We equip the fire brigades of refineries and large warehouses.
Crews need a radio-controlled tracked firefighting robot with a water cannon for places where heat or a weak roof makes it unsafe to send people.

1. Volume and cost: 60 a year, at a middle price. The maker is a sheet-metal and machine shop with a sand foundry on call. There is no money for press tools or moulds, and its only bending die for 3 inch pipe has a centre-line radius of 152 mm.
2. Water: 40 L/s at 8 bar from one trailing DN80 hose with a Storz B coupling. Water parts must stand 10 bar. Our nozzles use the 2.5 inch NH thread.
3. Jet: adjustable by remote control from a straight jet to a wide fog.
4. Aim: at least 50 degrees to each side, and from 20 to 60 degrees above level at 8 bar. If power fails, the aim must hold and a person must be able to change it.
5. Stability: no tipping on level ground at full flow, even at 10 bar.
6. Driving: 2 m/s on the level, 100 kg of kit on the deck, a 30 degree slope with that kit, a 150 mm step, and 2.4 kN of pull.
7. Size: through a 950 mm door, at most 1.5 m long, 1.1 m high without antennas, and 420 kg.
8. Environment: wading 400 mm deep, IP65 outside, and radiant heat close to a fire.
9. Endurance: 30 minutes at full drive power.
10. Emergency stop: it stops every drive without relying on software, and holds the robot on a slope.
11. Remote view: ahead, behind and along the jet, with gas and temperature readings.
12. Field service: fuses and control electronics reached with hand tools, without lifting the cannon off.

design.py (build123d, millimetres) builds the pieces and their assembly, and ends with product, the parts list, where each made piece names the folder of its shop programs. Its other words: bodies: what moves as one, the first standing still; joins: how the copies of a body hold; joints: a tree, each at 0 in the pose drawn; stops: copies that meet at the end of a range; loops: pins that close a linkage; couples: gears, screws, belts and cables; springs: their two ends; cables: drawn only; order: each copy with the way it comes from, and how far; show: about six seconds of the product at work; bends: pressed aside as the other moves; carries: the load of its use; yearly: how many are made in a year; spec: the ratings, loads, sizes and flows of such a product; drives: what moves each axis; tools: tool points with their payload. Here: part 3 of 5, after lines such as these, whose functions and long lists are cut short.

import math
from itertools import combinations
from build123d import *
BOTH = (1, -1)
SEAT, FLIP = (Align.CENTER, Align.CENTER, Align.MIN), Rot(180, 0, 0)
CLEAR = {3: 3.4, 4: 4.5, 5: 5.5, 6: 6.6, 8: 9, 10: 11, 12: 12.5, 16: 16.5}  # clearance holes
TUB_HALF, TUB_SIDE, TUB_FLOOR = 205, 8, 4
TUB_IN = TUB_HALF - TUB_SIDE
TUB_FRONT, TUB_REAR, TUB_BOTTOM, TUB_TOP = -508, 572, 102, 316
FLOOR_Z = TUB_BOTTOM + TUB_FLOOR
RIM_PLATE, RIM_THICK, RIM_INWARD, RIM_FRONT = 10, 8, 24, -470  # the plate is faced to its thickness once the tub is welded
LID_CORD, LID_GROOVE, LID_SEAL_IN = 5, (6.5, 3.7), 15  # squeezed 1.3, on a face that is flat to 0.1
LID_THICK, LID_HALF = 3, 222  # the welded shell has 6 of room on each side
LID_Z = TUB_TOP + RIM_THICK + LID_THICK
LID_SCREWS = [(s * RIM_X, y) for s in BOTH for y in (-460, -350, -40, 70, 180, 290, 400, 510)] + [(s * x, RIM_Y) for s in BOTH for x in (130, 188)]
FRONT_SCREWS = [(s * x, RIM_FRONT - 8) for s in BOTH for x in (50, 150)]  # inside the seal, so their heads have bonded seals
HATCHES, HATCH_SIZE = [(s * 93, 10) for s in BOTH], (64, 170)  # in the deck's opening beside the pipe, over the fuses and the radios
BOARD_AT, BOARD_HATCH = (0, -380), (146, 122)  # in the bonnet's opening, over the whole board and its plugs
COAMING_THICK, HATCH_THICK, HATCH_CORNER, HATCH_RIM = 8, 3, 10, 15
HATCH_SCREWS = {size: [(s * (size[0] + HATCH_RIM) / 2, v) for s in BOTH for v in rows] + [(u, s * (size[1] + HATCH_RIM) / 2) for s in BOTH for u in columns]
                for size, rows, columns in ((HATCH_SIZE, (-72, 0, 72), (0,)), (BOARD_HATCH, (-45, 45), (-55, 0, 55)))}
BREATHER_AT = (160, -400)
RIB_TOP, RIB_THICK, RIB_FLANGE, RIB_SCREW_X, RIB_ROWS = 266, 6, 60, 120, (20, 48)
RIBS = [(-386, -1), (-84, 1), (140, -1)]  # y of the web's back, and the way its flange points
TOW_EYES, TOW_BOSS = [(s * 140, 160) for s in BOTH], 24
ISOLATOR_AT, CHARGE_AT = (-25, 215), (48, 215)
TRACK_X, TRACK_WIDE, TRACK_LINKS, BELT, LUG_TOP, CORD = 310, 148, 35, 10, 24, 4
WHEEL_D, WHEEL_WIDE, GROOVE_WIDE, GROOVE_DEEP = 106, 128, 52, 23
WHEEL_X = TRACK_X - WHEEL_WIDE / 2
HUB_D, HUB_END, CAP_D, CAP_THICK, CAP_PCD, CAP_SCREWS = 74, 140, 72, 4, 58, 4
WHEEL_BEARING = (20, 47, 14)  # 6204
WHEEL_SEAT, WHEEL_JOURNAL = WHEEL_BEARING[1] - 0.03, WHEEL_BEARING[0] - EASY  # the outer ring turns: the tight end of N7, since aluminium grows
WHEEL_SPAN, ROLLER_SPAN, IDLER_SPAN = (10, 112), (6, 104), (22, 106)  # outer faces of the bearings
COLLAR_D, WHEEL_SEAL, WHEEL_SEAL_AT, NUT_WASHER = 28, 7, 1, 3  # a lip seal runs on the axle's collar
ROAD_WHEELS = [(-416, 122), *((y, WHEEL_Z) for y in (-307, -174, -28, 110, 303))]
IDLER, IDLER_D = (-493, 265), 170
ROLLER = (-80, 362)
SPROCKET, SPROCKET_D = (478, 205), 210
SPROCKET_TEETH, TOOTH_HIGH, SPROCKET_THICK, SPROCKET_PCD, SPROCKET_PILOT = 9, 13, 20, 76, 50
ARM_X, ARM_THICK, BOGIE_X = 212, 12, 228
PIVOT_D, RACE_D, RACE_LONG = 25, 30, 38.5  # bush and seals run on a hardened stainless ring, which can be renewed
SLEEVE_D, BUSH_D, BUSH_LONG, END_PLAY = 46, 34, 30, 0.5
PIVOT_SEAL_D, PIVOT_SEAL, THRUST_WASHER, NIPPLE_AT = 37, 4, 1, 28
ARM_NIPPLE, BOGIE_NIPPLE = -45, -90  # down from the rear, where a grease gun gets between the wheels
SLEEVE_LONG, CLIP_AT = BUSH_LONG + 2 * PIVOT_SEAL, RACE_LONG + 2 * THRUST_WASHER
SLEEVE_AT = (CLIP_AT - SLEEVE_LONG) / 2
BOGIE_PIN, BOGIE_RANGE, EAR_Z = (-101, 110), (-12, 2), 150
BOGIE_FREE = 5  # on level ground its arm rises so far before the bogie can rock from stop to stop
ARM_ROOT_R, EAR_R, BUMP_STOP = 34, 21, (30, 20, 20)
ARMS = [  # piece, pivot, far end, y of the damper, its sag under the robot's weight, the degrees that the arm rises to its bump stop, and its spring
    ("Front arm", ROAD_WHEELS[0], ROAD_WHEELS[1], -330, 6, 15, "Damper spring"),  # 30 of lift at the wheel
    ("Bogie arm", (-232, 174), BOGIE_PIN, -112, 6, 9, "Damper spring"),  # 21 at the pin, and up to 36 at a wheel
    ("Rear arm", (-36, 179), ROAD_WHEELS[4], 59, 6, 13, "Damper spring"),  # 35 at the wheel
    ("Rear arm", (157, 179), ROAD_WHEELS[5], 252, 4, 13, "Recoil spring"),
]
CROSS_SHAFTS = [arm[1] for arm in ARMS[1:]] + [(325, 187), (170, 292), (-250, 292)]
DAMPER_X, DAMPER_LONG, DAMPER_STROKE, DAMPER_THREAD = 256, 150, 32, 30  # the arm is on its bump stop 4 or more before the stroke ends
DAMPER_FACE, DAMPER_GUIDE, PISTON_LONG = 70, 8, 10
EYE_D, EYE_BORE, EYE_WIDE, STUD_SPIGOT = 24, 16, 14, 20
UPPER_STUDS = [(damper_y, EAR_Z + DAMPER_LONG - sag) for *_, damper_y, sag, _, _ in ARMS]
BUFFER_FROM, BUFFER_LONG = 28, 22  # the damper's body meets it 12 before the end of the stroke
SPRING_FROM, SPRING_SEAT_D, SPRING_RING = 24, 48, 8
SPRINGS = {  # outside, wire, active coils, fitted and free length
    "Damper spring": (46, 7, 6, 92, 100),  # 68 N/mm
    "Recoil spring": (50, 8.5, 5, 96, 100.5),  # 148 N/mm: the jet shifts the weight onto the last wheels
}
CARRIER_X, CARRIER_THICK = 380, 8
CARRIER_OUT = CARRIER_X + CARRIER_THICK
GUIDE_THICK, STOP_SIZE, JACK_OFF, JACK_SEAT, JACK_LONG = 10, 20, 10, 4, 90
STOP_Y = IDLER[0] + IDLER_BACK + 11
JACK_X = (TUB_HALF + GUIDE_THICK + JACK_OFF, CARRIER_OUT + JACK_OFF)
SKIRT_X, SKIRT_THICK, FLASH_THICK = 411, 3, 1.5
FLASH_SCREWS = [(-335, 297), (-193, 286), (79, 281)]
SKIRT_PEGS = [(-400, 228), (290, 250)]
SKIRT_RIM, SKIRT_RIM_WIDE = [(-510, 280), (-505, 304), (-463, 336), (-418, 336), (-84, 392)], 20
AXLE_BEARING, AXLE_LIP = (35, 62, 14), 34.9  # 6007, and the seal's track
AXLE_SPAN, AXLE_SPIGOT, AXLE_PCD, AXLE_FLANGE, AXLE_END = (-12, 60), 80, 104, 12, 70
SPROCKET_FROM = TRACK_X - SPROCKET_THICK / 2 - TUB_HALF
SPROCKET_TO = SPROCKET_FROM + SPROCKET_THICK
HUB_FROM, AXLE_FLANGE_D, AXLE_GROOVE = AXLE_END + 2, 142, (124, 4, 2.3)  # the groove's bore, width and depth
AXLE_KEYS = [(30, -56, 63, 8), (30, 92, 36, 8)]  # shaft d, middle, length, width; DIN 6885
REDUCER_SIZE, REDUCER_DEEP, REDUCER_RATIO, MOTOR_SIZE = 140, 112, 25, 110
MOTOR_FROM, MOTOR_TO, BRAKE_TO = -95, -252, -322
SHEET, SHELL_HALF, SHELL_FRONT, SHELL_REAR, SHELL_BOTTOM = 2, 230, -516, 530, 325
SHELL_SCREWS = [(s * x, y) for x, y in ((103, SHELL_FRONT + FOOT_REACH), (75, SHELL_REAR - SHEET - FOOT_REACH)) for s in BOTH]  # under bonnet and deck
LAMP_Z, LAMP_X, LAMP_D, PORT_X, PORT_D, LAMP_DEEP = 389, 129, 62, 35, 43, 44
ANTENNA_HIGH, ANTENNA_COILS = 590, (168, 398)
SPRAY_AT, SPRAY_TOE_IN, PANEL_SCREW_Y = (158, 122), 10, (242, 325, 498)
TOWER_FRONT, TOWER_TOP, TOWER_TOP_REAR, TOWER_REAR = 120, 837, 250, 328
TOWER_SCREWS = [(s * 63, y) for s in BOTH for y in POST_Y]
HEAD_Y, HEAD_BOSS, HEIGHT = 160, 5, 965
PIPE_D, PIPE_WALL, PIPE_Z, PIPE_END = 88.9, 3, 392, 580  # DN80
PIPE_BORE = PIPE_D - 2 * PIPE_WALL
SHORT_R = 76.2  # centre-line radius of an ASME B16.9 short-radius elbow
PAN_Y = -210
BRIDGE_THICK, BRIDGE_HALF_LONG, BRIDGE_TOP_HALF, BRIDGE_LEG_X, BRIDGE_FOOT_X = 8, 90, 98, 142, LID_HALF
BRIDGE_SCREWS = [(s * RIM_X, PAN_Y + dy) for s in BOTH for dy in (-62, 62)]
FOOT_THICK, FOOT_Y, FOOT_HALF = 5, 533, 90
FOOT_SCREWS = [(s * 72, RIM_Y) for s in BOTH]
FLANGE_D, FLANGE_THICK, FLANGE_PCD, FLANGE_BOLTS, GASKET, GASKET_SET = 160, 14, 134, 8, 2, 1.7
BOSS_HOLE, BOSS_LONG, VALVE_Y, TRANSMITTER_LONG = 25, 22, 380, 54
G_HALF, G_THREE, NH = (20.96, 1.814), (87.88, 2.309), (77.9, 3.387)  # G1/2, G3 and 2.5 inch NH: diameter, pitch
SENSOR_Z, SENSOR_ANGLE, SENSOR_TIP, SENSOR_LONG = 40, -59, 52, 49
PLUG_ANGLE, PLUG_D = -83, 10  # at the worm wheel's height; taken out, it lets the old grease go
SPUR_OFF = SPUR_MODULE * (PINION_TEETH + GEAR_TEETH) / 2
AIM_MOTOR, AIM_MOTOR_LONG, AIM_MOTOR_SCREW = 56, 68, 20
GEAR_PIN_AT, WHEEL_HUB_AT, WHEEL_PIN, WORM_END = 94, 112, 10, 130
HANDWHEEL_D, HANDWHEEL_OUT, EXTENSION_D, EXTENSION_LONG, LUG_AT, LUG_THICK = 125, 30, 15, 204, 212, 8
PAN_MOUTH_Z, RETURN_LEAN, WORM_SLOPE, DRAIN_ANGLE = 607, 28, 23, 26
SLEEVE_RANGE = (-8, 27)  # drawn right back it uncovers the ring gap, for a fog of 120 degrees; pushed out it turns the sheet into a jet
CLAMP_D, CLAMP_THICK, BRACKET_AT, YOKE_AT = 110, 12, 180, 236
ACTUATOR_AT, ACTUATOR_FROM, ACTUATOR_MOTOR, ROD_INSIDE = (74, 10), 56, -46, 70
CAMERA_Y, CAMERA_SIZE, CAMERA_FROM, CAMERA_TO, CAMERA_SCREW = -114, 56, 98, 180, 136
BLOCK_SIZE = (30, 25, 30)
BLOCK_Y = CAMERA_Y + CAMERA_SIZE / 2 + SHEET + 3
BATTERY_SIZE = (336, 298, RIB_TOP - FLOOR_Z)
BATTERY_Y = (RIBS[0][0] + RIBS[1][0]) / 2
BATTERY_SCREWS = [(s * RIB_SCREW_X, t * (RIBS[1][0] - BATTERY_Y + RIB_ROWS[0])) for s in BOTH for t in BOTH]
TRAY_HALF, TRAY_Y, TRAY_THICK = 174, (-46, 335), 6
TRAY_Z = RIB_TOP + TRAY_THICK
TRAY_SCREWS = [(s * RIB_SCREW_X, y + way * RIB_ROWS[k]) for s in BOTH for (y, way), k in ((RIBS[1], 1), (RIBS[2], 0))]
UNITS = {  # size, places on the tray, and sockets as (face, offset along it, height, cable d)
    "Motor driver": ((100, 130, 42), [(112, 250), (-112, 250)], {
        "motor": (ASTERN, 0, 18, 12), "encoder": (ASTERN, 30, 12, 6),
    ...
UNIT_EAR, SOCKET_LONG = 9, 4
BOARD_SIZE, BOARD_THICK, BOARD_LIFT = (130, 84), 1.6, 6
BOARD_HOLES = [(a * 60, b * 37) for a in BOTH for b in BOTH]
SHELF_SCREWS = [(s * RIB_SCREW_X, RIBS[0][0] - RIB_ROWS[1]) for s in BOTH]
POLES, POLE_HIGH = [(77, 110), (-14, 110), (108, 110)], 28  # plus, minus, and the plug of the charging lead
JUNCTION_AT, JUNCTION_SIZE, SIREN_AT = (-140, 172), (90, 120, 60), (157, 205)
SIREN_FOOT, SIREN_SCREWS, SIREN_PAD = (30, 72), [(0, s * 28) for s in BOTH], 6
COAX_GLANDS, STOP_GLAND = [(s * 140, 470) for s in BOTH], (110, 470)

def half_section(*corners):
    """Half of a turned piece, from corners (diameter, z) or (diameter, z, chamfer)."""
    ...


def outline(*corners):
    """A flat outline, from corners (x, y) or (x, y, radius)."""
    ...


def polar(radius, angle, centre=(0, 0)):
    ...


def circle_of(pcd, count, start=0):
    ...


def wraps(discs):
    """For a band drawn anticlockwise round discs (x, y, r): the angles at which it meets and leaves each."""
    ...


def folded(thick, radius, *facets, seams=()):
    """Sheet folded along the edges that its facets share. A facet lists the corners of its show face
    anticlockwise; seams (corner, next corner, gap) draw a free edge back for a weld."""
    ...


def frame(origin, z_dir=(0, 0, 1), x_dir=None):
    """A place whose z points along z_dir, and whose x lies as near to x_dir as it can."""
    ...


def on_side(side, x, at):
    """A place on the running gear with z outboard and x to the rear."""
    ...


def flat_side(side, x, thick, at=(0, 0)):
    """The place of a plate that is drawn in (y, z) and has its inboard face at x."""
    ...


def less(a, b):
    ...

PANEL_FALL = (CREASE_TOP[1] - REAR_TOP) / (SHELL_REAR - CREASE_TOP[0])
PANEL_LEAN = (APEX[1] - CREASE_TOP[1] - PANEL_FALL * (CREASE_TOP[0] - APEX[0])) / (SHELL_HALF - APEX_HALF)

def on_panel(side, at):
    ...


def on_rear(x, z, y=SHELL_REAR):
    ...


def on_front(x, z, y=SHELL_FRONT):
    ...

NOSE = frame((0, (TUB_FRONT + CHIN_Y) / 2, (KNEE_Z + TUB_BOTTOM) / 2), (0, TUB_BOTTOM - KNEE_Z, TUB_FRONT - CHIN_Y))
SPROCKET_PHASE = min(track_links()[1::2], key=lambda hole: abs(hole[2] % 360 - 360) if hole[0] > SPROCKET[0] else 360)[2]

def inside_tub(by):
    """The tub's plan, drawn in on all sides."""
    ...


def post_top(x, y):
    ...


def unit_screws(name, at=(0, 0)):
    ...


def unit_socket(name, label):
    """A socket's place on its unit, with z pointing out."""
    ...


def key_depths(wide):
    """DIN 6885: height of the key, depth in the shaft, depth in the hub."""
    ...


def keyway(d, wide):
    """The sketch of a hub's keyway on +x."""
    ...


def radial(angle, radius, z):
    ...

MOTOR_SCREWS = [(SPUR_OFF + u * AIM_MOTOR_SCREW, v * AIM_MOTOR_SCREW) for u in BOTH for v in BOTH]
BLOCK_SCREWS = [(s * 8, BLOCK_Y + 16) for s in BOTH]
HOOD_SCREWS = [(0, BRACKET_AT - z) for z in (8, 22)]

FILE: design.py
def make_camera_block():
    wide, high, long = BLOCK_SIZE
    with BuildPart() as block:
        with Locations((0, BLOCK_Y, BRACKET_AT)):
            Box(wide, high, long, align=(Align.CENTER, Align.MIN, Align.MAX))
        with Locations(*[(x, y, BRACKET_AT) for x, y in BLOCK_SCREWS]):
            Hole(5 / 2, 16)
        with Locations(*[frame((x, BLOCK_Y, z), (0, -1, 0)) for x, z in HOOD_SCREWS]):
            Hole(4 / 2, 11)
    return block.part


def make_camera_hood():
    half, low = CAMERA_SIZE / 2 + SHEET, CAMERA_Y - 22
    line = [(half, low), (half, BLOCK_Y), (-half, BLOCK_Y), (-half, low)]
    with BuildPart() as hood:
        add(folded(SHEET, 8, *[[(*a, CAMERA_FROM - 2), (*b, CAMERA_FROM - 2), (*b, BRACKET_AT - 2), (*a, BRACKET_AT - 2)] for a, b in zip(line, line[1:])]))
        with Locations(*[frame((x, BLOCK_Y, z), (0, 1, 0)) for x, z in HOOD_SCREWS], *[frame((s * half, CAMERA_Y, CAMERA_SCREW), (s, 0, 0)) for s in BOTH]):
            Hole(CLEAR[4] / 2, SHEET)
    return hood.part


# ======================================================================== standard parts
HEX = {3: 5.5, 4: 7, 5: 8, 6: 10, 8: 13, 10: 16, 12: 18, 16: 24, 20: 26, 24: 32, 25: 32}


def hexagon(across_flats):
    with BuildSketch() as sketch:
        RegularPolygon(across_flats / 2, 6, major_radius=False)
    return sketch.sketch


def make_screw(standard, d, long):
    """ISO 4762, 7380, 10642, 4017 or 4026, with its bearing face at z = 0."""
    with BuildPart() as screw:
        revolve(half_section((0, -long), (d, -long, min(0.1 * d, 0.6)), (d, 0), (0, 0)), Axis.Z)
        top = {4762: d, 7380: 0.55 * d}.get(standard, 0)
        if standard == 4762:
            head = {3: 5.5, 4: 7, 5: 8.5, 6: 10, 8: 13, 10: 16}[d]
            revolve(half_section((0, 0), (head, 0), (head, top, 0.08 * d), (0, top)), Axis.Z)
        elif standard == 7380:
            head = {3: 5.7, 4: 7.6, 5: 9.5, 6: 10.5}[d]
            with BuildSketch(Plane.XZ):
                with BuildLine():
                    Polyline((0.38 * d, top), (0, top), (0, 0), (head / 2, 0), (head / 2, 0.08 * d))
                    RadiusArc((head / 2, 0.08 * d), (0.38 * d, top), -head * 0.6)
                make_face()
            revolve(axis=Axis.Z)
        elif standard == 10642:
            revolve(half_section((0, 0), (2.24 * d, 0), (d, -0.62 * d), (0, -0.62 * d)), Axis.Z)
        if standard == 4017:
            extrude(hexagon(HEX[d]), {6: 4, 8: 5.3, 12: 7.5}[d])
        else:
            extrude(Pos(0, 0, top) * hexagon(d * {4762: 0.75, 4026: 0.5}.get(standard, 0.6)), -0.45 * d, mode=Mode.SUBTRACT)
    return screw.part


def make_nut(d, high, collar=0):
    with BuildPart() as nut:
        extrude(hexagon(HEX[d]), high)
        if collar:
            revolve(half_section((0, high), (0.94 * HEX[d], high), (0.94 * HEX[d], high + collar, 0.07 * HEX[d]), (0, high + collar)), Axis.Z)
        Hole(d / 2)
    return nut.part


def make_ring(bore, d, high):
    """A washer, a bush or a seal."""
    with BuildPart() as ring:
        Cylinder(d / 2, high, align=SEAT)
        Hole(bore / 2)
    return ring.part


def ball_row(bore, d, wide, play=0):
    race, crest = (bore + share * (d - bore) + 2 * play for share in (0.32, 0.68))
    return [(race, 0.3 * wide - play), (crest, 0.3 * wide - play), (crest, 0.7 * wide + play), (race, 0.7 * wide + play)]


def make_inner_ring(bore, d, wide):
    row = ball_row(bore, d, wide)
    return make_turned((bore, 0, 0.3), (row[0][0], 0), *row, (row[0][0], wide), (bore, wide, 0.3))


def make_outer_ring(bore, d, wide):
    row, rim = ball_row(bore, d, wide, 0.05), d - 0.3 * (d - bore)
    return make_turned((row[0][0], 0.4), (rim, 0.4), (rim, 0), (d, 0, 0.3), (d, wide, 0.3), (rim, wide), (rim, wide - 0.4), (row[0][0], wide - 0.4), *row[::-1])

def make_o_ring(bore, cord):
    with BuildPart() as ring:
        Torus((bore + cord) / 2, cord / 2)
    return ring.part


def make_lid_seal():
    path = inside_tub(LID_SEAL_IN).wire()
    with BuildPart() as cord:
        with BuildSketch(Plane(path @ 0, z_dir=path % 0)):
            Circle(LID_CORD / 2)
        sweep(path=path)
    return cord.part


def make_arm_bush():
    with BuildPart() as bush:
        add(make_ring(RACE_D + 0.08, BUSH_D + 0.04, BUSH_LONG))
        with Locations(radial(0, BUSH_D / 2, NIPPLE_AT - PIVOT_SEAL)):
            Hole(4 / 2, 3)
    return bush.part


def make_circlip(groove, d, thick):
    with BuildPart() as clip:
        add(make_ring(groove, d, thick))
        Box(d, 0.1 * d, thick, align=(Align.MAX, Align.CENTER, Align.MIN), mode=Mode.SUBTRACT)
    return clip.part


def make_key(long, wide):
    with BuildPart() as key:
        with BuildSketch():
            SlotOverall(long, wide)
        extrude(amount=key_depths(wide)[0])
    return key.part


def make_pin(d, long):
    with BuildPart() as pin:
        revolve(half_section((0, 0), (d, 0, 0.1 * d), (d, long, 0.1 * d), (0, long)), Axis.Z)
    return pin.part


def make_elbow(radius):
    """A 90 degree bend that starts at the origin along +z and turns toward +x."""
    with BuildPart() as elbow:
        with BuildSketch():
            Circle(PIPE_D / 2)
            Circle(PIPE_BORE / 2, mode=Mode.SUBTRACT)
        revolve(axis=Axis((radius, 0, 0), (0, 1, 0)), revolution_arc=90)
    return elbow.part


def elbow_end(radius):
    return frame((radius, 0, radius), (1, 0, 0), (0, 0, -1))


DRAIN = frame((SHORT_R + polar(SHORT_R + PIPE_D / 2, 90 + DRAIN_ANGLE)[0], 0, polar(SHORT_R + PIPE_D / 2, 90 + DRAIN_ANGLE)[1]),
              (polar(1, 90 + DRAIN_ANGLE)[0], 0, polar(1, 90 + DRAIN_ANGLE)[1]))


def make_drain_elbow():  # a plain bought elbow that the maker drills for the boss
    with BuildPart() as elbow:
        add(make_elbow(SHORT_R))
        with Locations(DRAIN * Rot(0, 0, 45)):
            Cylinder(BOSS_HOLE / 2, 24, mode=Mode.SUBTRACT)
    return elbow.part


def make_turned(*corners):
    with BuildPart() as part:
        revolve(half_section(*corners), Axis.Z)
    return part.part


def make_drain_plug():
    with BuildPart() as plug:
        revolve(half_section((0, -14), (G_HALF[0], -14, 1), (G_HALF[0], 0), (27, 0), (27, 3, 0.5), (0, 3)), Axis.Z)
        extrude(hexagon(19), 11)
    return plug.part


def make_grease_plug():
    with BuildPart() as plug:
        revolve(half_section((0, -6), (PLUG_D, -6, 0.5), (PLUG_D, 0), (14, 0), (14, 3, 0.5), (0, 3)), Axis.Z)
        extrude(hexagon(10), 8)
    return plug.part


def make_grease_nipple():
    with BuildPart() as nipple:
        revolve(half_section((0, -5.5), (6, -5.5, 0.5), (6, 0), (5, 0), (5, 5.5), (6.5, 7), (4, 9.5), (0, 9.5)), Axis.Z)
        extrude(hexagon(7), 3)
    return nipple.part


def make_tow_eye():  # DIN 580 M12
    d, shank, collar, high, wire = 12, 20, 30, 8, 12
    with BuildPart() as eye:
        revolve(half_section((0, -shank), (d, -shank, 1), (d, 0), (collar, 0), (collar - 4, high), (0, high)), Axis.Z)
        with Locations(frame((0, 0, collar / 2 + wire - 0.5), (1, 0, 0))):
            Torus((collar + wire) / 2, wire / 2)
    return eye.part


def make_hose_coupling():  # Storz B with a G3 female thread, for DN80 hose
    with BuildPart() as coupling:
        revolve(half_section((G_THREE[0], 0), (100, 0, 2), (100, 34), (126, 42), (126, 66, 3), (104, 66), (104, 56), (78, 56), (78, 66), (70, 66), (70, 25), (G_THREE[0], 25)), Axis.Z)
        with Locations((0, 0, 56)), PolarLocations(48, 2):
            Box(10, 26, 23, align=SEAT)
        with Locations((0, 0, 44)), PolarLocations(63, 6, 30):
            Box(6, 8, 19, align=SEAT)
    return coupling.part


def make_gland():
    with BuildPart() as gland:
        revolve(half_section((0, -8), (12, -8), (12, 7), (16.7, 7), (16.7, 22, 3), (0, 22)), Axis.Z)
        extrude(hexagon(15), 3.5)
        Hole(5.5 / 2)
    return gland.part


def make_grommet():
    return make_turned((21, -SHEET - 2), (28, -SHEET - 2, 1), (28, -SHEET), (26, -SHEET), (26, 0), (31, 0), (31, 3, 1.5), (21, 3, 1))


def make_lug_bush():  # it steadies the shaft under a hand, with play for the welded lug
    return make_turned((16, -3), (28, -3, 1), (28, 0), (19.04, 0), (19.04, LUG_THICK), (16, LUG_THICK))


def make_handwheel():  # the maker drills the pin hole
    rim = HANDWHEEL_D / 2 - 9
    with BuildPart() as wheel:
        revolve(half_section((10, 0), (26, 0, 1), (30, HANDWHEEL_OUT, 3), (0, HANDWHEEL_OUT), (0, 20), (10, 20)), Axis.Z)
        with Locations((0, 0, HANDWHEEL_OUT - 2)):
            Torus(rim, 9)
        with Locations((0, 0, HANDWHEEL_OUT - 5)):
            Box(28, 2 * rim - 4, 7)
        with Locations(frame((0, -34, HANDWHEEL_OUT + 6), (0, 1, 0))):  # the handle, folded in
            Cone(6, 9, 64, align=SEAT)
        with Locations((0, -34, HANDWHEEL_OUT - 4)):
            Box(16, 14, 18, align=SEAT)
        with Locations(radial(0, 0, WHEEL_PIN)):
            Hole(3 / 2, 16)
    return wheel.part


# ======================================================================== bought units
def damper_eye(z):
    half = EYE_WIDE / 2
    return frame((0, 0, z), (1, 0, 0)) * make_turned((EYE_BORE, -half, 1), (EYE_D, -half), (EYE_D, half), (EYE_BORE, half, 1))


def make_damper_body():
    guide, neck = DAMPER_FACE + DAMPER_GUIDE, DAMPER_LONG - EYE_BORE / 2 - 1.5
    roof = guide + PISTON_LONG + DAMPER_STROKE
    with BuildPart() as body:
        revolve(half_section((10.1, DAMPER_FACE), (28, DAMPER_FACE, 1), (28, 100), (DAMPER_THREAD, 100), (DAMPER_THREAD, 135, 1), (12, 135), (12, neck), (0, neck),
                             (0, roof), (22, roof), (22, guide), (10.1, guide)), Axis.Z)
        add(damper_eye(DAMPER_LONG))
    return body.part


def make_damper_rod():
    guide, neck = DAMPER_FACE + DAMPER_GUIDE, EYE_BORE / 2 + 1.5
    with BuildPart() as rod:
        revolve(half_section((0, neck), (12, neck), (12, SPRING_FROM - 8), (SPRING_SEAT_D, SPRING_FROM - 3), (SPRING_SEAT_D, SPRING_FROM), (30, SPRING_FROM),
                             (30, BUFFER_FROM, 1), (10, BUFFER_FROM), (10, guide), (21.9, guide), (21.9, guide + PISTON_LONG), (0, guide + PISTON_LONG)), Axis.Z)
        add(damper_eye(0))
    return rod.part


def make_damper_buffer():
    return make_turned((10.2, BUFFER_FROM), (26, BUFFER_FROM), (26, BUFFER_FROM + BUFFER_LONG, 3), (10.2, BUFFER_FROM + BUFFER_LONG))


MOTOR_AXIS = frame((0, 0, -REDUCER_DEEP / 2), (1, 0, 0))
MOTOR_PLUGS = [(-135, 0, -REDUCER_DEEP - 20), (-280, 0, -REDUCER_DEEP - 12)]


def make_track_reducer():
    with BuildPart() as case:
        with BuildSketch():
            RectangleRounded(REDUCER_SIZE, REDUCER_SIZE, 22)
        extrude(amount=-REDUCER_DEEP)
        with Locations(MOTOR_AXIS * Pos(0, 0, MOTOR_FROM)):
            Cylinder(45, 30, align=SEAT)
            Box(MOTOR_SIZE, MOTOR_SIZE, 12, align=SEAT)
        Hole(AXLE_SPIGOT / 2, 10)
        Hole(45.1 / 2, REDUCER_DEEP - 6)
        with Locations(*circle_of(AXLE_PCD, 4, 45)):
            Hole(10 / 2, 20)
    return case.part


def make_reducer_output():
    bore, _, _, wide = AXLE_KEYS[0]
    with BuildPart() as sleeve:
        revolve(half_section((bore, -9), (45, -9), (45, 6 - REDUCER_DEEP), (bore, 6 - REDUCER_DEEP)), Axis.Z)
        extrude(keyway(bore, wide), -REDUCER_DEEP, mode=Mode.SUBTRACT)
    return sleeve.part


def make_track_motor():
    with BuildPart() as motor:
        with BuildSketch(Plane(MOTOR_AXIS).offset(MOTOR_FROM)) as body:
            Rectangle(MOTOR_SIZE, MOTOR_SIZE)
            chamfer(body.vertices(), 16)
        extrude(amount=MOTOR_TO - MOTOR_FROM)
        with Locations(MOTOR_PLUGS[0]):
            Cylinder(13, 24, align=SEAT)
    return motor.part


def make_track_brake():  # with the encoder on its tail
    with BuildPart() as brake:
        with Locations(MOTOR_AXIS * Pos(0, 0, BRAKE_TO)):
            Cylinder(38, 24, align=SEAT)
            with Locations((0, 0, 24)):
                Cylinder(50, MOTOR_TO - BRAKE_TO - 24, align=SEAT)
        with Locations(MOTOR_PLUGS[1]):
            Cylinder(9, 24, align=SEAT)
    return brake.part


AIM_PLUG = frame((8, -AIM_MOTOR / 2, 18 - AIM_MOTOR_LONG), (0, -1, 0))


def make_aim_motor():
    with BuildPart() as motor:
        with BuildSketch():
            RectangleRounded(AIM_MOTOR, AIM_MOTOR, 4)
        extrude(amount=-AIM_MOTOR_LONG)
        chamfer(motor.edges().group_by(Axis.Z)[0], 2)
        with Locations(Pos(0, 0, -AIM_MOTOR_LONG) * FLIP), GridLocations(AIM_MOTOR - 12, AIM_MOTOR - 12, 2, 2):  # the screws of its end cover
            add(make_screw(7380, 3, 2))
        Cylinder(25.9 / 2, 3, align=SEAT)
        with Locations(AIM_PLUG):
            Cylinder(7, 20)
        Hole(8.05 / 2, 20)
        with Locations(*[(u - SPUR_OFF, v) for u, v in MOTOR_SCREWS]):
            Hole(4 / 2, 10)
    return motor.part


def make_aim_motor_shaft():
    with BuildPart() as shaft:
        revolve(half_section((0, -20), (7.98, -20), (7.98, 33, 0.5), (0, 33)), Axis.Z)
        with Locations((3.5, 0, 16)):
            Box(2, 8, 20, align=(Align.MIN, Align.CENTER, Align.MIN), mode=Mode.SUBTRACT)
    return shaft.part


def make_limit_switch():
    with BuildPart() as switch:
        revolve(half_section((0, 0), (12, 0), (12, 18), (30, 18, 1), (30, 24, 2), (22, 24), (22, 37, 2), (12, 37), (9, SENSOR_LONG), (0, SENSOR_LONG)), Axis.Z)
    return switch.part


ACTUATOR_BOOT, BOOT_LONG = frame((0, ACTUATOR_MOTOR - 20, ACTUATOR_FROM + 9), (0, -1, 0)), 14


def make_actuator():
    with BuildPart() as actuator:
        with BuildSketch(Plane.XY.offset(ACTUATOR_FROM)):
            with Locations((0, ACTUATOR_MOTOR / 2 - 1)):
                RectangleRounded(42, 40 - ACTUATOR_MOTOR, 14)
        extrude(amount=28)
        fillet(actuator.edges().group_by(Axis.Z)[0], 3)
        with BuildSketch(Plane.XY.offset(ACTUATOR_FROM + 17)), Locations((0, ACTUATOR_MOTOR / 2 - 1)):  # the seam of the gear case
            Rectangle(60, 100)
            RectangleRounded(40, 38 - ACTUATOR_MOTOR, 13, mode=Mode.SUBTRACT)
        extrude(amount=1, mode=Mode.SUBTRACT)
        with Locations(ACTUATOR_BOOT):
            Cone(7, 5, BOOT_LONG, align=SEAT)
        with BuildSketch(Plane.XY.offset(BRACKET_AT)):
            RectangleRounded(32, 34, 7)
        extrude(amount=ACTUATOR_FROM + 28 - BRACKET_AT)
        with Locations(*[frame((0, 17, BRACKET_AT - z), (0, 1, 0)) for z in (8, 24)]):  # the screws of its end switches
            add(make_screw(4762, 5, 2))
        with Locations((0, ACTUATOR_MOTOR, ACTUATOR_FROM + 28)):
            add(make_turned((0, 0), (39, 0), (39, 94, 2), (12, 94), (12, 97, 1), (0, 97)))
        with Locations((0, 0, BRACKET_AT)):
            Cylinder(10, CLAMP_THICK + 9, align=SEAT)
            Hole(12.1 / 2, ROD_INSIDE - SLEEVE_RANGE[0])
    return actuator.part


def make_actuator_rod():
    tail = BRACKET_AT - ROD_INSIDE
    return make_turned((0, tail), (12, tail), (12, YOKE_AT), (8, YOKE_AT), (8, YOKE_AT + CLAMP_THICK + 11, 0.6), (0, YOKE_AT + CLAMP_THICK + 11))


def make_nozzle_camera():
    with BuildPart() as camera:
        with BuildSketch(Plane.XY.offset(CAMERA_FROM)):
            RegularPolygon(CAMERA_SIZE / 2, 8, major_radius=False, rotation=22.5)
        extrude(amount=CAMERA_TO - CAMERA_FROM + 4)
        revolve(half_section((0, CAMERA_TO + 4), (46, CAMERA_TO + 4), (44, CAMERA_TO), (36, CAMERA_TO), (34, CAMERA_TO - 5), (24, CAMERA_TO - 5), (20, CAMERA_TO - 10),
                             (0, CAMERA_TO - 8)), Axis.Z, mode=Mode.SUBTRACT)
        with Locations(*[frame((s * CAMERA_SIZE / 2, 0, CAMERA_SCREW), (s, 0, 0)) for s in BOTH]):
            Hole(4 / 2, 8)
    return camera.part


def stemmed(d, *corners, stem=14):
    """A panel part: a threaded stem under z = 0, and a turned head above it."""
    return make_turned((0, -stem), (d, -stem, 0.6), (d, 0), *corners)


def make_lamp():
    high = LAMP_DEEP - 2
    with BuildPart() as lamp:
        add(stemmed(12, (44, 0), (LAMP_D, 16), (LAMP_D, high, 1), (LAMP_D - 6, high), (LAMP_D - 6, high - 2), (0, high - 2)))
        with Locations((0, 0, high - 8)), Locations((0, 0), *circle_of(37, 6)):
            Cone(3, 8.5, 6, align=SEAT, mode=Mode.SUBTRACT)
    return lamp.part


def make_front_camera():
    high = LAMP_DEEP - 2
    return stemmed(12, (PORT_D, 0), (PORT_D, high, 1), (35, high), (33, high - 5), (22, high - 5), (20, high - 1), (14, high - 1), (12, high - 4), (0, high - 3))


def make_range_sensor():
    return stemmed(12, (PORT_D, 0), (PORT_D, LAMP_DEEP - 6, 1), (36, LAMP_DEEP - 6), (36, LAMP_DEEP + 1, 2), (0, LAMP_DEEP + 1))


def make_beacon():
    with BuildPart() as beacon:
        add(stemmed(16, (40, 0), (40, 6, 1), (35, 6), (35, 20), (0, 20)))
        with Locations((0, 0, 20)):
            Sphere(17, arc_size1=0, align=SEAT)
    return beacon.part


def make_key_switch():
    with BuildPart() as switch:
        add(stemmed(16, (30, 0), (28, 8, 1), (0, 8), stem=32))
        with Locations((0, 0, 8)):
            Box(7, 26, 12, align=SEAT)
    return switch.part


def make_power_button():
    return stemmed(12, (18, 0), (18, 3, 1), (11, 3), (11, 7, 1), (0, 7), stem=22)


def make_stop_button():
    return stemmed(16, (28, 0), (28, 12), (18, 12), (18, 18), (40, 18), (40, 28, 5), (0, 28), stem=34)


def make_rear_camera():
    return stemmed(12, (34, 0), (34, 26, 2), (18, 26), (16, 23), (0, 24))


def make_spray_head():
    """The jet from its bore strikes the roof of the slot, and leaves along +x as a flat fan of 130 degrees."""
    with BuildPart() as head:
        add(stemmed(8, (11, 0), (11, 10, 2), (0, 10), stem=20))
        extrude(hexagon(12), 3)
        with Locations((0, 0, 7)):
            Cylinder(2.5 / 2, 27, align=(Align.CENTER, Align.CENTER, Align.MAX), mode=Mode.SUBTRACT)
        extrude(Pos(0, 0, 5) * outline((-2, 0), polar(12, -65, (-2, 0)), (12, 0), polar(12, 65, (-2, 0))), 2, mode=Mode.SUBTRACT)
    return head.part


def make_breather():
    with BuildPart() as vent:
        add(stemmed(24, (36, 0), (36, 13, 2), (0, 13), stem=12))
        with Locations((0, 0, 9)):
            Cylinder(16 / 2, 21, align=(Align.CENTER, Align.CENTER, Align.MAX), mode=Mode.SUBTRACT)
        with Locations((0, 0, 7)), PolarLocations(16, 6):  # the membrane lies behind these ports
            Box(6, 8, 4, mode=Mode.SUBTRACT)
    return vent.part


def make_antenna():
    lean = math.degrees(math.atan(math.hypot(PANEL_LEAN, PANEL_FALL)))
    coils = [corner for z, below, above in zip(ANTENNA_COILS, (5, 4), (4, 3)) for corner in ((below, z - 34), (9, z - 28), (9, z + 12), (above, z + 18))]
    with BuildPart() as antenna:
        add(stemmed(12, (20, 0), (20, 4, 1), (10, 4), (10, 8), (0, 8)))
        with Locations(Pos(0, 0, 10) * Rot(0, -lean, 0)):
            Sphere(7.5)
            add(make_turned((0, 0), (9, 0), (9, 6), (14, 8), (14, 28, 2), (5, 28), *coils, (3, ANTENNA_HIGH - 10, 0.5), (0, ANTENNA_HIGH - 10)))
    return antenna.part


def make_sensor_head():
    top = HEIGHT - TOWER_TOP - HEAD_BOSS
    return stemmed(16, (19, 0), (19, 17), (47, 17, 7), (47, 35), (50, 36), (50, 40), (47, 41), (47, 52), (49, 53), (49, 75, 2), (38, 75), (38, top - 30),
                   (68, top - 30, 2), (68, top, 4), (0, top))


def make_isolator():
    with BuildPart() as isolator:
        add(make_turned((0, -36), (60, -36, 3), (60, 0), (24, 0), (24, 14, 1), (0, 14)))
        with Locations((0, 0, 14)):
            Box(7, 20, 22, align=SEAT)
        with Locations((18, 0, -36), (-18, 0, -36)):
            Cylinder(8, 16)
    return isolator.part


def make_charge_socket():
    return stemmed(24, (38, 0), (38, 4), (32, 4), (32, 20, 2), (0, 20), stem=34)


def make_battery():
    wide, long, high = BATTERY_SIZE
    with BuildPart() as battery:
        with BuildSketch():
            RectangleRounded(wide, long, 8)
        extrude(amount=high - 2)
        with Locations(*[(s * RIB_SCREW_X, 0, high) for s in BOTH]):
            Box(40, long, 6)
            Box(40, 2 * BATTERY_SCREWS[0][1] + 20, 3, align=SEAT)
        with Locations(*BATTERY_SCREWS):
            Hole(CLEAR[6] / 2)
        with Locations(*[(*at, high - 2) for at in POLES]):
            Cylinder(10, POLE_HIGH + 6, align=SEAT)
        with BuildSketch(Plane.XZ), Locations(*[(s * 85, high + 3) for s in BOTH]):
            RectangleRounded(130, 72, 16)
            RectangleRounded(110, 52, 8, mode=Mode.SUBTRACT)
        extrude(amount=10, both=True)
    return battery.part


def make_unit(name):
    """A potted unit with a screw ear at each end; drivers and converters carry fins."""
    wide, long, high = UNITS[name][0]
    with BuildPart() as unit:
        with BuildSketch():
            RectangleRounded(wide, long, 3)
        extrude(amount=high)
        Box(14, long + 2 * UNIT_EAR + 10, 3, align=SEAT)
        for label, (*_, d) in UNITS[name][2].items():
            with Locations(unit_socket(name, label)):
                Cylinder(d / 2 + 2.5, SOCKET_LONG, align=SEAT)
        with Locations(*unit_screws(name)):
            Hole(CLEAR[4] / 2)
        if wide > 60:
            with Locations((0, 0, high)), GridLocations(9, 1, int(wide // 9) - 1, 1):
                Box(5, long, 12, mode=Mode.SUBTRACT)
    return unit.part


def make_junction_box():
    with BuildPart() as box:
        with BuildSketch():
            RectangleRounded(*JUNCTION_SIZE[:2], 8)
        extrude(amount=JUNCTION_SIZE[2])
        chamfer(box.edges().group_by(Axis.Z)[-1], 3)
        revolve(half_section((0, -11), (25, -11, 1), (25, 0), (0, 0)), Axis.Z)
    return box.part


def make_siren():
    with BuildPart() as siren:
        Box(*SIREN_FOOT, 3, align=SEAT)
        Box(20, 30, 69, align=SEAT)
        with Locations(frame((-15, 0, 86), (1, 0, 0))):
            add(make_turned((0, 0), (44, 0, 3), (44, 30), (62, 62), (56, 62), (20, 34), (0, 34)))
        with Locations(*SIREN_SCREWS):
            Hole(CLEAR[4] / 2, 3)
    return siren.part


def make_cooling_valve():
    with BuildPart() as valve:
        revolve(half_section((10, -14), (G_HALF[0], -14, 1), (G_HALF[0], 0), (30, 0), (30, 46, 2), (0, 46), (0, 10), (10, 10)), Axis.Z)
        with Locations(radial(0, 0, 24)):
            Cylinder(15, 55, align=SEAT)
    return valve.part


def make_pressure_transmitter():
    with BuildPart() as transmitter:
        revolve(half_section((4, -14), (G_HALF[0], -14, 1), (G_HALF[0], 0), (26, 0), (26, 2), (22, 2), (22, 42, 2), (12, 42), (12, TRANSMITTER_LONG),
                             (0, TRANSMITTER_LONG), (0, 0), (4, 0)), Axis.Z)
        extrude(Pos(0, 0, 2) * hexagon(27), 9)
    return transmitter.part


# ======================================================================== where each copy goes, and in what order
PLACES = {}
bodies, joins, joints, stops, loops, couples, springs, bends, drives = {"hull": []}, [], [], [], [], [], [], [], []
UP, OUT, LIFT = (0, 0, 1), (0, 0, -1), (0, 0, 220)


def point(place, x=0, y=0, z=0):
    return [round(v, 4) for v in (place * Pos(x, y, z)).position]


def heading(place, way=UP):
    return [round(v, 6) for v in (place * Pos(*way)).position - place.position]


def copies(piece, shape):
    return [place * shape for place in PLACES[piece]]


class Bench:
    """A sub-assembly: it takes copies in the order in which they are fitted."""

    def __init__(self, name, body="hull"):
        self.name, self.body, self.steps = name, body, []

    def lay(self, piece, place, body=None):
        PLACES.setdefault(piece, []).append(place)
        copy = f"{piece}-{len(PLACES[piece])}"
        bodies.setdefault(body or self.body, []).append(copy)
        return copy

    def step(self, names, way, travel, then=None, **more):
        if then:
            way, more = None, {"path": [[round(travel * v, 4) for v in way], *then]}
        self.steps.append({"put": names, **({"from": way, "travel": travel} if self.steps and way else {}), **more})

    def fit(self, piece, place=Location(), way=UP, travel=40, body=None, to=(), by="weld", **more):
        """One copy, which comes from a way in its own coordinates and is joined to those named."""
        copy = self.lay(piece, place, body)
        self.step([copy], way and heading(place, way), travel, **more)
        joins.extend([copy, other, by] for other in to)
        return copy

    def each(self, piece, places, way=UP, travel=40, body=None, to=(), by="press", then=None):
        """Like copies that come from the same way."""
        names = [self.lay(piece, place, body) for place in places]
        self.step(names, heading(places[0], way), travel, then)
        joins.extend([copy, other, by] for copy in names for other in to)
        return names

    def take(self, bench, way=UP, travel=60, **more):
        self.steps.append({"group": bench.name, "steps": bench.steps})
        self.step(["@" + bench.name], list(way), travel, **more)

    def bearing(self, size, place, inner_body, outer_body, way, travel=40, shaft=None, seat=None):
        inner, outer = self.lay(f"Inner ring {size}", place, inner_body), self.lay(f"Outer ring {size}", place, outer_body)
        self.step([inner, outer], heading(place, way), travel)
        joins.extend([ring, other, "press"] for ring, other in ((inner, shaft), (outer, seat)) if other)
        return inner, outer


def hinge(name, on, moves, place, way=UP, **more):
    joints.append({"name": name, "type": "hinge", "on": on, "moves": moves, "at": point(place), "axis": heading(place, way), **more})


def pattern(place, spots, z=0):
    return [place * Pos(x, y, z) for x, y in spots]


HAND = {1: "left", -1: "right"}
robot, pivot_shafts, bump_stops = Bench("robot"), {}, {}


def bump_stop(side, pivot, damper_y, bump):
    """On the tub's side, where the raised arm's upper edge lies flat against it, next to the damper."""
    ear = less((damper_y, EAR_Z), pivot)
    up = wraps([(*ear, EAR_R), (0, 0, ARM_ROOT_R)])[0][1] + bump
    reach = math.sqrt(math.hypot(*ear) ** 2 - (ARM_ROOT_R - EAR_R) ** 2) - BUMP_STOP[0] / 2
    return frame((side * TUB_HALF, *polar(reach, up - 90, polar(ARM_ROOT_R + BUMP_STOP[1] / 2, up, pivot))), (side, 0, 0), (0, *polar(1, up - 90)))


def fit_tub():
    """MIG-welded in a jig, watertight; shafts and rim are welded from inside, the studs on both sides, the pivot blocks all round."""
    floor = robot.fit("Tub floor")
    ribs = robot.each("Rib", [Pos(0, y, FLOOR_Z) * Rot(0, 0, 90 - 90 * way) for y, way in RIBS], travel=230, to=[floor], by="weld")
    walls, blocks = [], {}
    for side in BOTH:
        blocks[side] = robot.fit("Pivot block", frame((side * TUB_IN, *ROAD_WHEELS[0]), (side, 0, 0), UP), travel=70, to=[floor, ribs[0]])
        wall = robot.fit("Tub side", flat_side(side, TUB_IN, TUB_SIDE), (0, 0, side), to=[floor, *ribs, blocks[side]])
        shafts = robot.each("Cross shaft", [on_side(side, TUB_HALF, at) for at in CROSS_SHAFTS], to=[wall], by="weld")
        pivot_shafts.update({(side, at): shaft for at, shaft in zip(CROSS_SHAFTS, shafts)})
        bump_stops[side] = robot.each("Bump stop", [bump_stop(side, pivot, y, bump) for _, pivot, _, y, _, bump, _ in ARMS], to=[wall], by="weld")
        robot.each("Upper stud", [on_side(side, TUB_HALF, at) for at in UPPER_STUDS], to=[wall], by="weld")
        guide = robot.fit("Idler guide", flat_side(side, TUB_HALF, GUIDE_THICK), (0, 0, side), to=[wall])
        robot.fit("Jack stop", on_side(side, JACK_X[0] - JACK_OFF, (STOP_Y, IDLER[1])), to=[guide])
        walls.append(wall)
    robot.fit("Tub rim", Pos(0, 0, TUB_TOP), to=[floor, *walls])
    robot.each("Tow boss", [on_rear(*at, TUB_REAR) for at in TOW_EYES], to=[floor], by="weld")
    for side in BOTH:
        pivot_shafts[side, ROAD_WHEELS[0]] = robot.fit("Pivot axle", on_side(side, TUB_HALF, ROAD_WHEELS[0]), travel=70, to=[blocks[side]], by="press")
    robot.fit("Nose plate", NOSE, to=[floor], by="glue")
    robot.each("Tow eye", [on_rear(*at, TUB_REAR + TOW_BOSS) for at in TOW_EYES])


def fit_final_drive(side):
    name, fixed = f"{HAND[side]} track", on_side(side, TUB_HALF, SPROCKET)
    turning, inside, out = fixed * Rot(0, 0, side * SPROCKET_PHASE), Pos(0, 0, -TUB_SIDE), (side, 0, 0)
    keys = [turning * frame((d / 2 - key_depths(wide)[1], 0, middle), (1, 0, 0), UP) for d, middle, _, wide in AXLE_KEYS]
    unit = [robot.lay(piece, fixed * inside) for piece in ("Track reducer", "Track motor", "Track brake")] + [robot.lay("Reducer output", turning * inside, name)]
    robot.step(unit, None, 0, path=[[-30 * side, 0, 0], [0, -8, 0], [0, 0, 220]])
    shaft = Bench(f"{name} shaft", name)
    spindle = shaft.fit("Drive shaft", turning)
    shaft.bearing(6007, fixed * Pos(0, 0, AXLE_SPAN[0]), name, "hull", UP, 140, spindle)
    housing = shaft.fit("Axle housing", fixed, travel=140, body="hull")
    shaft.bearing(6007, fixed * Pos(0, 0, AXLE_SPAN[1] - AXLE_BEARING[2]), name, "hull", UP, 80, spindle)
    shaft.fit("Circlip 35", turning * Pos(0, 0, AXLE_SPAN[1]), travel=70)
    shaft.fit("Axle seal", fixed * Pos(0, 0, AXLE_END - 7), travel=70, body="hull", to=[housing], by="press")
    shaft.fit("O-ring 124x3", fixed * Pos(0, 0, AXLE_GROOVE[2] / 2), OUT, 110, body="hull")
    shaft.fit("Key 8x7x63", keys[0], travel=10)
    robot.take(shaft, out, 120)
    robot.each("Bonded seal M10", pattern(fixed, circle_of(AXLE_PCD, 4, 45), AXLE_FLANGE))
    robot.each("Cap screw M10x35", pattern(fixed, circle_of(AXLE_PCD, 4, 45), AXLE_FLANGE + 1.5))
    robot.fit("Key 8x7x36", keys[1], None, body=name, path=[heading(keys[1], (0, 0, 6)), [60 * side, 0, 0]])
    robot.fit("Sprocket hub", turning, travel=70, body=name)
    robot.fit("End washer", turning * Pos(0, 0, SPROCKET_TO + 2), body=name)
    robot.fit("Lock washer M12", turning * Pos(0, 0, SPROCKET_TO + 8), body=name)
    robot.fit("Hex bolt M12x35", turning * Pos(0, 0, SPROCKET_TO + 10.5), body=name)
    sprocket = robot.fit("Sprocket", turning * Pos(0, 0, SPROCKET_FROM), travel=50, body=name)
    robot.each("Lock washer M8", pattern(turning, circle_of(SPROCKET_PCD, 6), SPROCKET_TO), body=name)
    robot.each("Cap screw M8x35", pattern(turning, circle_of(SPROCKET_PCD, 6), SPROCKET_TO + 2.5), body=name)
    hinge(name, "hull", name, frame((side * TRACK_X, *SPROCKET), (1, 0, 0)))
    # 5.7 N m at 45 A up to 3000 rpm, and 4400 rpm on the level with a weakened field, through 25 : 1 at 94%; the peak is the driver's 80 A.
    drives.append({"joint": name, "by": [unit[1], unit[3]], "rated": 134, "peak": 238, "speed": 4400 * 6 / REDUCER_RATIO, "brake": True})
    return sprocket


def fit_wheel(bench, piece, name, carrier, place, span, sprocket, side):
    """A wheel with its two bearings, which are pressed in with retaining compound, their spacer and its lock nut, on a stub axle of the carrier."""
    hub = Bench(name, name)
    wheel = hub.fit(piece, place)
    hub.bearing(6204, place * Pos(0, 0, span[0]), carrier, name, OUT, seat=wheel)
    hub.fit({"Road wheel": "Wheel spacer", "Top roller": "Roller spacer"}[piece], place * Pos(0, 0, span[0] + WHEEL_BEARING[2]), travel=130, body=carrier)
    hub.bearing(6204, place * Pos(0, 0, span[1] - WHEEL_BEARING[2]), carrier, name, UP, 50, seat=wheel)
    if piece == "Road wheel":
        hub.fit("Wheel seal", place * Pos(0, 0, WHEEL_SEAL_AT), OUT, 20, to=[wheel], by="press")
    bench.take(hub, heading(place), 150)
    bench.fit("Washer M16", place * Pos(0, 0, span[1]), body=carrier)
    bench.fit("Lock nut M16", place * Pos(0, 0, span[1] + NUT_WASHER), body=carrier)
    if piece == "Road wheel":
        bench.fit("Hub cap", place * Pos(0, 0, HUB_END), body=name)
        bench.each("Countersunk screw M3x12", pattern(place, circle_of(CAP_PCD, CAP_SCREWS, 20), HUB_END + CAP_THICK), travel=20, body=name)
    run_on_track(name, carrier, place, wheel, sprocket, side)


def run_on_track(name, carrier, place, wheel, sprocket, side):
    hinge(name, carrier, name, frame((side * TRACK_X, *point(place)[1:]), (1, 0, 0)))
    couples.append({"follows": name, "drive": f"{HAND[side]} track", "between": [wheel, sprocket], "belt": f"Track-{BOTH.index(side) + 1}"})


def fit_bush(bench, sleeve, place):
    """Bush, seals and nipple, once the arm is welded, bored and coated. The seals' lips face out, so fresh grease drives the dirt past them."""
    bench.fit("Arm bush", place * Pos(0, 0, PIVOT_SEAL), travel=50, to=[sleeve], by="press")
    bench.fit("Pivot seal", place, OUT, 15, to=[sleeve], by="press")
    bench.fit("Pivot seal", place * Pos(0, 0, SLEEVE_LONG - PIVOT_SEAL), travel=15, to=[sleeve], by="press")
    bench.fit("Pivot nipple", place * radial(0, SLEEVE_D / 2, NIPPLE_AT), travel=10)


def hang_arm(bench, shoulder, shaft, carrier):
    """An arm goes on its ring between two thrust washers. The ring is set in retaining compound, which keeps the water off its bare seat and lets go when warmed."""
    robot.fit("Thrust washer", shoulder, travel=220, body=carrier)
    robot.fit("Pivot ring", shoulder * Pos(0, 0, THRUST_WASHER), travel=220, body=carrier, to=[shaft], by="glue")
    robot.take(bench, heading(shoulder), 220)
    robot.fit("Thrust washer", shoulder * Pos(0, 0, CLIP_AT - THRUST_WASHER), travel=180, body=carrier)


def arm_travel(pivot, damper_y, sag, bump):
    """How far the arm drops before its damper is fully out, and how far the damper closes before the arm is on its bump stop."""
    a, b = math.dist((damper_y, EAR_Z), pivot), math.dist((damper_y, EAR_Z + DAMPER_LONG - sag), pivot)
    standing, hanging = (math.acos((a * a + b * b - long * long) / (2 * a * b)) for long in (DAMPER_LONG - sag, DAMPER_LONG))
    shortest = math.sqrt(a * a + b * b - 2 * a * b * math.cos(standing - math.radians(bump)))
    return round(math.degrees(standing - hanging), 2), round(DAMPER_LONG - sag - shortest, 2)

def fit_damper(side, k, arm, damper_y, sag, closes, coil):
    eye, damper, rod = Pos(side * DAMPER_X, damper_y, EAR_Z), f"{HAND[side]} damper {k}", f"{HAND[side]} damper rod {k}"
    strut, ring_at = Bench(damper, damper), SPRING_FROM + SPRINGS[coil][3]
    unit = [strut.lay("Damper body", eye * Pos(0, 0, -sag)), strut.lay("Damper rod", eye, rod), strut.lay("Damper buffer", eye, rod)]
    strut.step(unit, None, 0)
    spring = strut.fit(coil, eye * Pos(0, 0, SPRING_FROM), travel=145, body="hull")  # squeezed between rod and ring, it moves with neither
    ring = eye * Pos(0, 0, ring_at) * Rot(0, 0, -90 * side)
    strut.fit("Spring ring", ring, travel=50)
    strut.fit("Set screw M4x8", ring * radial(90, DAMPER_THREAD / 2 + 8, SPRING_RING / 2), travel=12)
    robot.take(strut, (side, 0, 0), 60)
    for at, body in (((damper_y, EAR_Z), arm), (UPPER_STUDS[k - 1], "hull")):
        seat = on_side(side, DAMPER_X + EYE_WIDE / 2 + 0.2, at)
        robot.fit("Washer M12", seat, travel=25, body=body)
        robot.fit("Lock nut M12", seat * Pos(0, 0, 2.5), travel=25, body=body)
    hinge(damper, "hull", damper, Pos(side * DAMPER_X, *UPPER_STUDS[k - 1]), (1, 0, 0))
    joints.append({"name": rod, "type": "slide", "on": damper, "moves": rod, "at": point(eye), "axis": UP, "range": [-sag, closes]})
    loops.append({"between": [rod, arm], "at": point(eye), "axis": [1, 0, 0]})
    springs.append({"copy": spring, "from": [rod, point(eye, z=SPRING_FROM)], "to": [damper, point(eye, z=ring_at)]})
    bends.append([unit[2], unit[0]])
    return unit[:2]


def fit_suspension(side, sprocket):
    hand, outer, carriers = HAND[side], ARM_X + ARM_THICK, ["hull"]
    for k, (piece, pivot, end, damper_y, sag, bump, coil) in enumerate(ARMS, 1):
        name, shoulder, (droop, closes) = f"{hand} arm {k}", on_side(side, TUB_HALF, pivot), arm_travel(pivot, damper_y, sag, bump)
        arm, place = Bench(name, name), shoulder * Pos(0, 0, SLEEVE_AT) * Rot(0, 0, side * ARM_NIPPLE)
        plate = arm.fit(piece, flat_side(side, ARM_X, ARM_THICK, pivot))
        sleeve = arm.fit("Arm sleeve", place, travel=50, to=[plate])
        pin = arm.fit("Bogie pin" if end == BOGIE_PIN else "Stub axle", on_side(side, outer, end), to=[plate])
        stud = arm.fit("Lower stud", on_side(side, outer, (damper_y, EAR_Z)), to=[plate])
        fit_bush(arm, sleeve, place)
        hang_arm(arm, shoulder, pivot_shafts[side, pivot], "hull")
        robot.fit("Pivot collar" if pivot == ROAD_WHEELS[0] else "Circlip 25", shoulder * Pos(0, 0, CLIP_AT), travel=180)
        hinge(name, "hull", name, frame((side * outer, *pivot), (1, 0, 0)), range=[droop, bump])
        if end == BOGIE_PIN:
            bogie, shoulder = Bench(f"{hand} bogie", f"{hand} bogie"), on_side(side, outer, end)
            place = shoulder * Pos(0, 0, SLEEVE_AT) * Rot(0, 0, side * BOGIE_NIPPLE)
            beam = bogie.fit("Bogie beam", flat_side(side, BOGIE_X, ARM_THICK, end))
            sleeve = bogie.fit("Arm sleeve", place, travel=50, to=[beam])
            bogie.each("Bogie axle", [on_side(side, BOGIE_X + ARM_THICK, at) for at in ROAD_WHEELS[2:4]], to=[beam], by="weld")
            fit_bush(bogie, sleeve, place)
            hang_arm(bogie, shoulder, pin, name)
            robot.fit("Circlip 25", shoulder * Pos(0, 0, CLIP_AT), body=name)
            hinge(bogie.body, name, bogie.body, frame((side * outer, *end), (1, 0, 0)), range=BOGIE_RANGE, after={name: BOGIE_FREE})
            stops.extend({"joint": bogie.body, "at": at, "between": [beam, stud]} for at in BOGIE_RANGE)
            carriers += [bogie.body] * 2
        else:
            carriers.append(name)
        ends = fit_damper(side, k, name, damper_y, sag, closes, coil)
        stops.extend([{"joint": name, "at": droop, "between": ends}, {"joint": name, "at": bump, "between": [plate, bump_stops[side][k - 1]]}])
    for k, (at, carrier) in enumerate(zip(ROAD_WHEELS, carriers), 1):
        fit_wheel(robot, "Road wheel", f"{hand} wheel {k}", carrier, on_side(side, WHEEL_X, at), WHEEL_SPAN, sprocket, side)


def fit_track(side, sprocket):
    hand, out, place = HAND[side], (side, 0, 0), on_side(side, WHEEL_X, IDLER)
    name = f"{hand} idler"
    idler = Bench(name)
    idler.fit("Idler axle", place)
    _, first = idler.bearing(6204, place * Pos(0, 0, IDLER_SPAN[0]), "hull", name, OUT, 90)
    idler.fit("Circlip 20", place * Pos(0, 0, IDLER_SPAN[0] - 1.2), OUT, 70)
    wheel = idler.fit("Idler", place, travel=180, body=name, to=[first], by="press")
    idler.bearing(6204, place * Pos(0, 0, IDLER_SPAN[1] - WHEEL_BEARING[2]), "hull", name, UP, 90, seat=wheel)
    idler.fit("Idler spacer", place * Pos(0, 0, IDLER_SPAN[1]), travel=70)
    robot.take(idler, out, 220)
    run_on_track(name, "hull", place, wheel, sprocket, side)
    carrier = Bench(f"{hand} carrier")
    plate = carrier.fit("Carrier plate", flat_side(side, CARRIER_X, CARRIER_THICK))
    carrier.fit("Jack stop", on_side(side, CARRIER_OUT, (STOP_Y, IDLER[1])), to=[plate])
    carrier.fit("Roller axle", on_side(side, CARRIER_X, ROLLER) * FLIP)
    carrier.fit("Lock nut M16", on_side(side, CARRIER_OUT, ROLLER))
    fit_wheel(carrier, "Top roller", f"{hand} roller", "hull", on_side(side, WHEEL_X + WHEEL_WIDE, ROLLER) * FLIP, ROLLER_SPAN, sprocket, side)
    robot.take(carrier, out, 180)
    robot.each("Lock nut M16", [on_side(side, CARRIER_OUT, at) for at in CROSS_SHAFTS])
    for x in JACK_X:
        jack = Bench(f"{hand} jack at {x}")
        jack.fit("Hex bolt M8x90", on_front(side * x, IDLER[1], STOP_Y + JACK_SEAT - JACK_LONG))
        jack.fit("Nut M8", on_front(side * x, IDLER[1], IDLER[0] - WHEEL_JOURNAL / 2), OUT, JACK_LONG)
        robot.take(jack, (0, -1, 0), JACK_LONG)
    # The track is laid under the road wheels and over sprocket and roller; with the idler drawn back, its horns need 40 of the 66 to pass that rim.
    robot.fit("Track", flat_side(side, TRACK_X, 0), None, in_place="wound")
    robot.each("Skirt spacer", [on_side(side, CARRIER_OUT, at) for at in FLASH_SCREWS])
    skirt = Bench(f"{hand} skirt")
    plate = skirt.fit("Skirt", flat_side(side, SKIRT_X, SKIRT_THICK))
    skirt.each("Skirt peg", [on_side(side, CARRIER_OUT, at) for at in SKIRT_PEGS], OUT, to=[plate], by="weld")
    skirt.fit("Skirt rim", Pos(side * (SKIRT_X - SKIRT_RIM_WIDE / 2) - SKIRT_RIM_WIDE / 2, 0, 0), (-side, 0, 0), to=[plate])
    robot.take(skirt, out, 40)
    robot.fit("Skirt flash", flat_side(side, SKIRT_X + SKIRT_THICK, FLASH_THICK), (0, 0, side))
    robot.each("Black screw M5x35", [on_side(side, SKIRT_X + SKIRT_THICK + FLASH_THICK, at) for at in FLASH_SCREWS])


def fit_electrics():
    robot.fit("Isolator", on_rear(*ISOLATOR_AT, TUB_REAR - TUB_FLOOR), OUT, 70, then=[LIFT])
    robot.fit("Lock nut M24", on_rear(*ISOLATOR_AT, TUB_REAR))
    robot.fit("Charge socket", on_rear(*CHARGE_AT, TUB_REAR), travel=60)
    robot.fit("Lock nut M24", on_front(*CHARGE_AT, TUB_REAR - TUB_FLOOR), travel=55, then=[LIFT])
    battery = Pos(0, BATTERY_Y, FLOOR_Z)
    robot.fit("Battery", battery, travel=230)
    robot.each("Cap screw M6x10", pattern(battery, BATTERY_SCREWS, BATTERY_SIZE[2] + 3), travel=70)
    shelf, board = Bench("shelf"), Pos(*BOARD_AT, RIB_TOP)
    plate = shelf.fit("Board shelf", Pos(0, 0, RIB_TOP))
    shelf.each("Standoff M3x12", pattern(board, BOARD_HOLES), OUT, 20, to=[plate])
    shelf.fit("Control board", board * Pos(0, 0, TRAY_THICK + BOARD_LIFT))
    shelf.each("Cap screw M3x6", pattern(board, BOARD_HOLES, TRAY_THICK + BOARD_LIFT + BOARD_THICK))
    robot.take(shelf, UP, 80)
    tray = Bench("tray")
    tray.fit("Tray", Pos(0, 0, RIB_TOP))
    for name, (_, places, _) in UNITS.items():
        tray.each(name, [Pos(*at, TRAY_Z) for at in places], travel=50)
    tray.each("Cap screw M4x8", [Pos(*screw, TRAY_Z + 3) for name, (_, places, _) in UNITS.items() for at in places for screw in unit_screws(name, at)], travel=55)
    robot.take(tray, UP, 80)
    robot.each("Cap screw M6x12", [Pos(*at, TRAY_Z) for at in SHELF_SCREWS + TRAY_SCREWS], travel=70)


def fit_lid():
    """The board lies under one hatch, fuses and radios under the other two. For the battery, monitor, shell, pipe and lid lift off by hand, one after the other."""
    robot.fit("Lid seal", Pos(0, 0, TUB_TOP + RIM_THICK - LID_GROOVE[1] / 2))
    lid, siren, glands = Bench("lid"), Pos(*SIREN_AT, LID_Z), [*COAX_GLANDS, STOP_GLAND]
    plate = lid.fit("Lid", Pos(0, 0, LID_Z - LID_THICK))
    lid.fit("Siren pad", siren, to=[plate])
    lid.each("Coaming", [Pos(*at, LID_Z) for at in HATCHES], to=[plate], by="weld")
    lid.fit("Board coaming", Pos(*BOARD_AT, LID_Z), to=[plate])
    for k, piece in enumerate(("Front post", "Rear post")):
        lid.each(piece, [post_top(*at) for at in TOWER_SCREWS[k::2]], to=[plate], by="weld")
    lid.each("Shell pad", [Pos(*at, LID_Z) for at in SHELL_SCREWS], to=[plate], by="weld")
    lid.fit("Junction box", Pos(*JUNCTION_AT, LID_Z))
    lid.fit("Lock nut M25", Pos(*JUNCTION_AT, LID_Z - LID_THICK) * FLIP)
    lid.fit("Breather", Pos(*BREATHER_AT, LID_Z))
    lid.fit("Lock nut M24", Pos(*BREATHER_AT, LID_Z - LID_THICK) * FLIP)
    lid.each("Gland M12", [Pos(*at, LID_Z) for at in glands])
    lid.each("Thin nut M12", [Pos(*at, LID_Z - LID_THICK) * FLIP for at in glands])
    lid.fit("Siren", siren * Pos(0, 0, SIREN_PAD))
    lid.each("Cap screw M4x8", pattern(siren, SIREN_SCREWS, SIREN_PAD + 3), travel=15)
    robot.take(lid)
    robot.each("Bonded seal M6", [Pos(*at, LID_Z) for at in FRONT_SCREWS])
    robot.each("Cap screw M6x12", [Pos(*at, LID_Z) for at in LID_SCREWS] + [Pos(*at, LID_Z + 1) for at in FRONT_SCREWS], travel=20)
    for gasket, hatch, places, size in (("Hatch gasket", "Hatch", HATCHES, HATCH_SIZE), ("Board gasket", "Board hatch", [BOARD_AT], BOARD_HATCH)):
        seats = [Pos(*at, LID_Z + COAMING_THICK) for at in places]  # they are closed once the leads are plugged in
        robot.each(gasket, seats)
        robot.each(hatch, [seat * Pos(0, 0, GASKET_SET) for seat in seats])
        robot.each("Cap screw M5x10", [place for seat in seats for place in pattern(seat, HATCH_SCREWS[size], GASKET_SET + HATCH_THICK)], travel=15)


def fit_feed():
    """TIG-welded and pressure-tested before it goes on the lid."""
    feed, start = Bench("feed pipe"), PAN_Y + SHORT_R
    bridge = feed.fit("Bridge", Pos(0, PAN_Y, LID_Z) * Rot(0, 0, 90))
    elbow = feed.fit("Short elbow", frame((0, start, PIPE_Z), (0, -1, 0), UP), OUT, 180, to=[bridge])
    tube = feed.fit("Feed pipe", on_rear(0, PIPE_Z, start), to=[elbow])
    feed.fit("Pipe foot", way=(0, 1, 0), travel=60, to=[tube])
    feed.fit("Hose nipple", on_rear(0, PIPE_Z, PIPE_END), to=[tube])
    for side, piece in zip(BOTH, ("Cooling valve", "Pressure transmitter")):
        branch = frame((side * PIPE_D / 2, VALVE_Y, PIPE_Z), (side, 0, 0), UP)
        feed.fit("Pipe boss", branch, to=[tube])
        feed.fit(piece, branch * Pos(0, 0, BOSS_LONG))
    robot.take(feed, UP, 120)
    robot.each("Cap screw M8x20", [Pos(*at, LID_Z + BRIDGE_THICK) for at in BRIDGE_SCREWS] + [Pos(*at, LID_Z + FOOT_THICK) for at in FOOT_SCREWS], travel=25)
    robot.fit("Hose coupling", on_rear(0, PIPE_Z, PIPE_END + 25))


# Each fan skims forward in its panel's plane: inboard over deck, monitor and bonnet, outboard down on the track.
SPRAY_HEADS = [frame(point(on_panel(s, SPRAY_AT)), heading(on_panel(s, SPRAY_AT)), (*polar(1, -90 - s * SPRAY_TOE_IN), 0)) for s in BOTH]
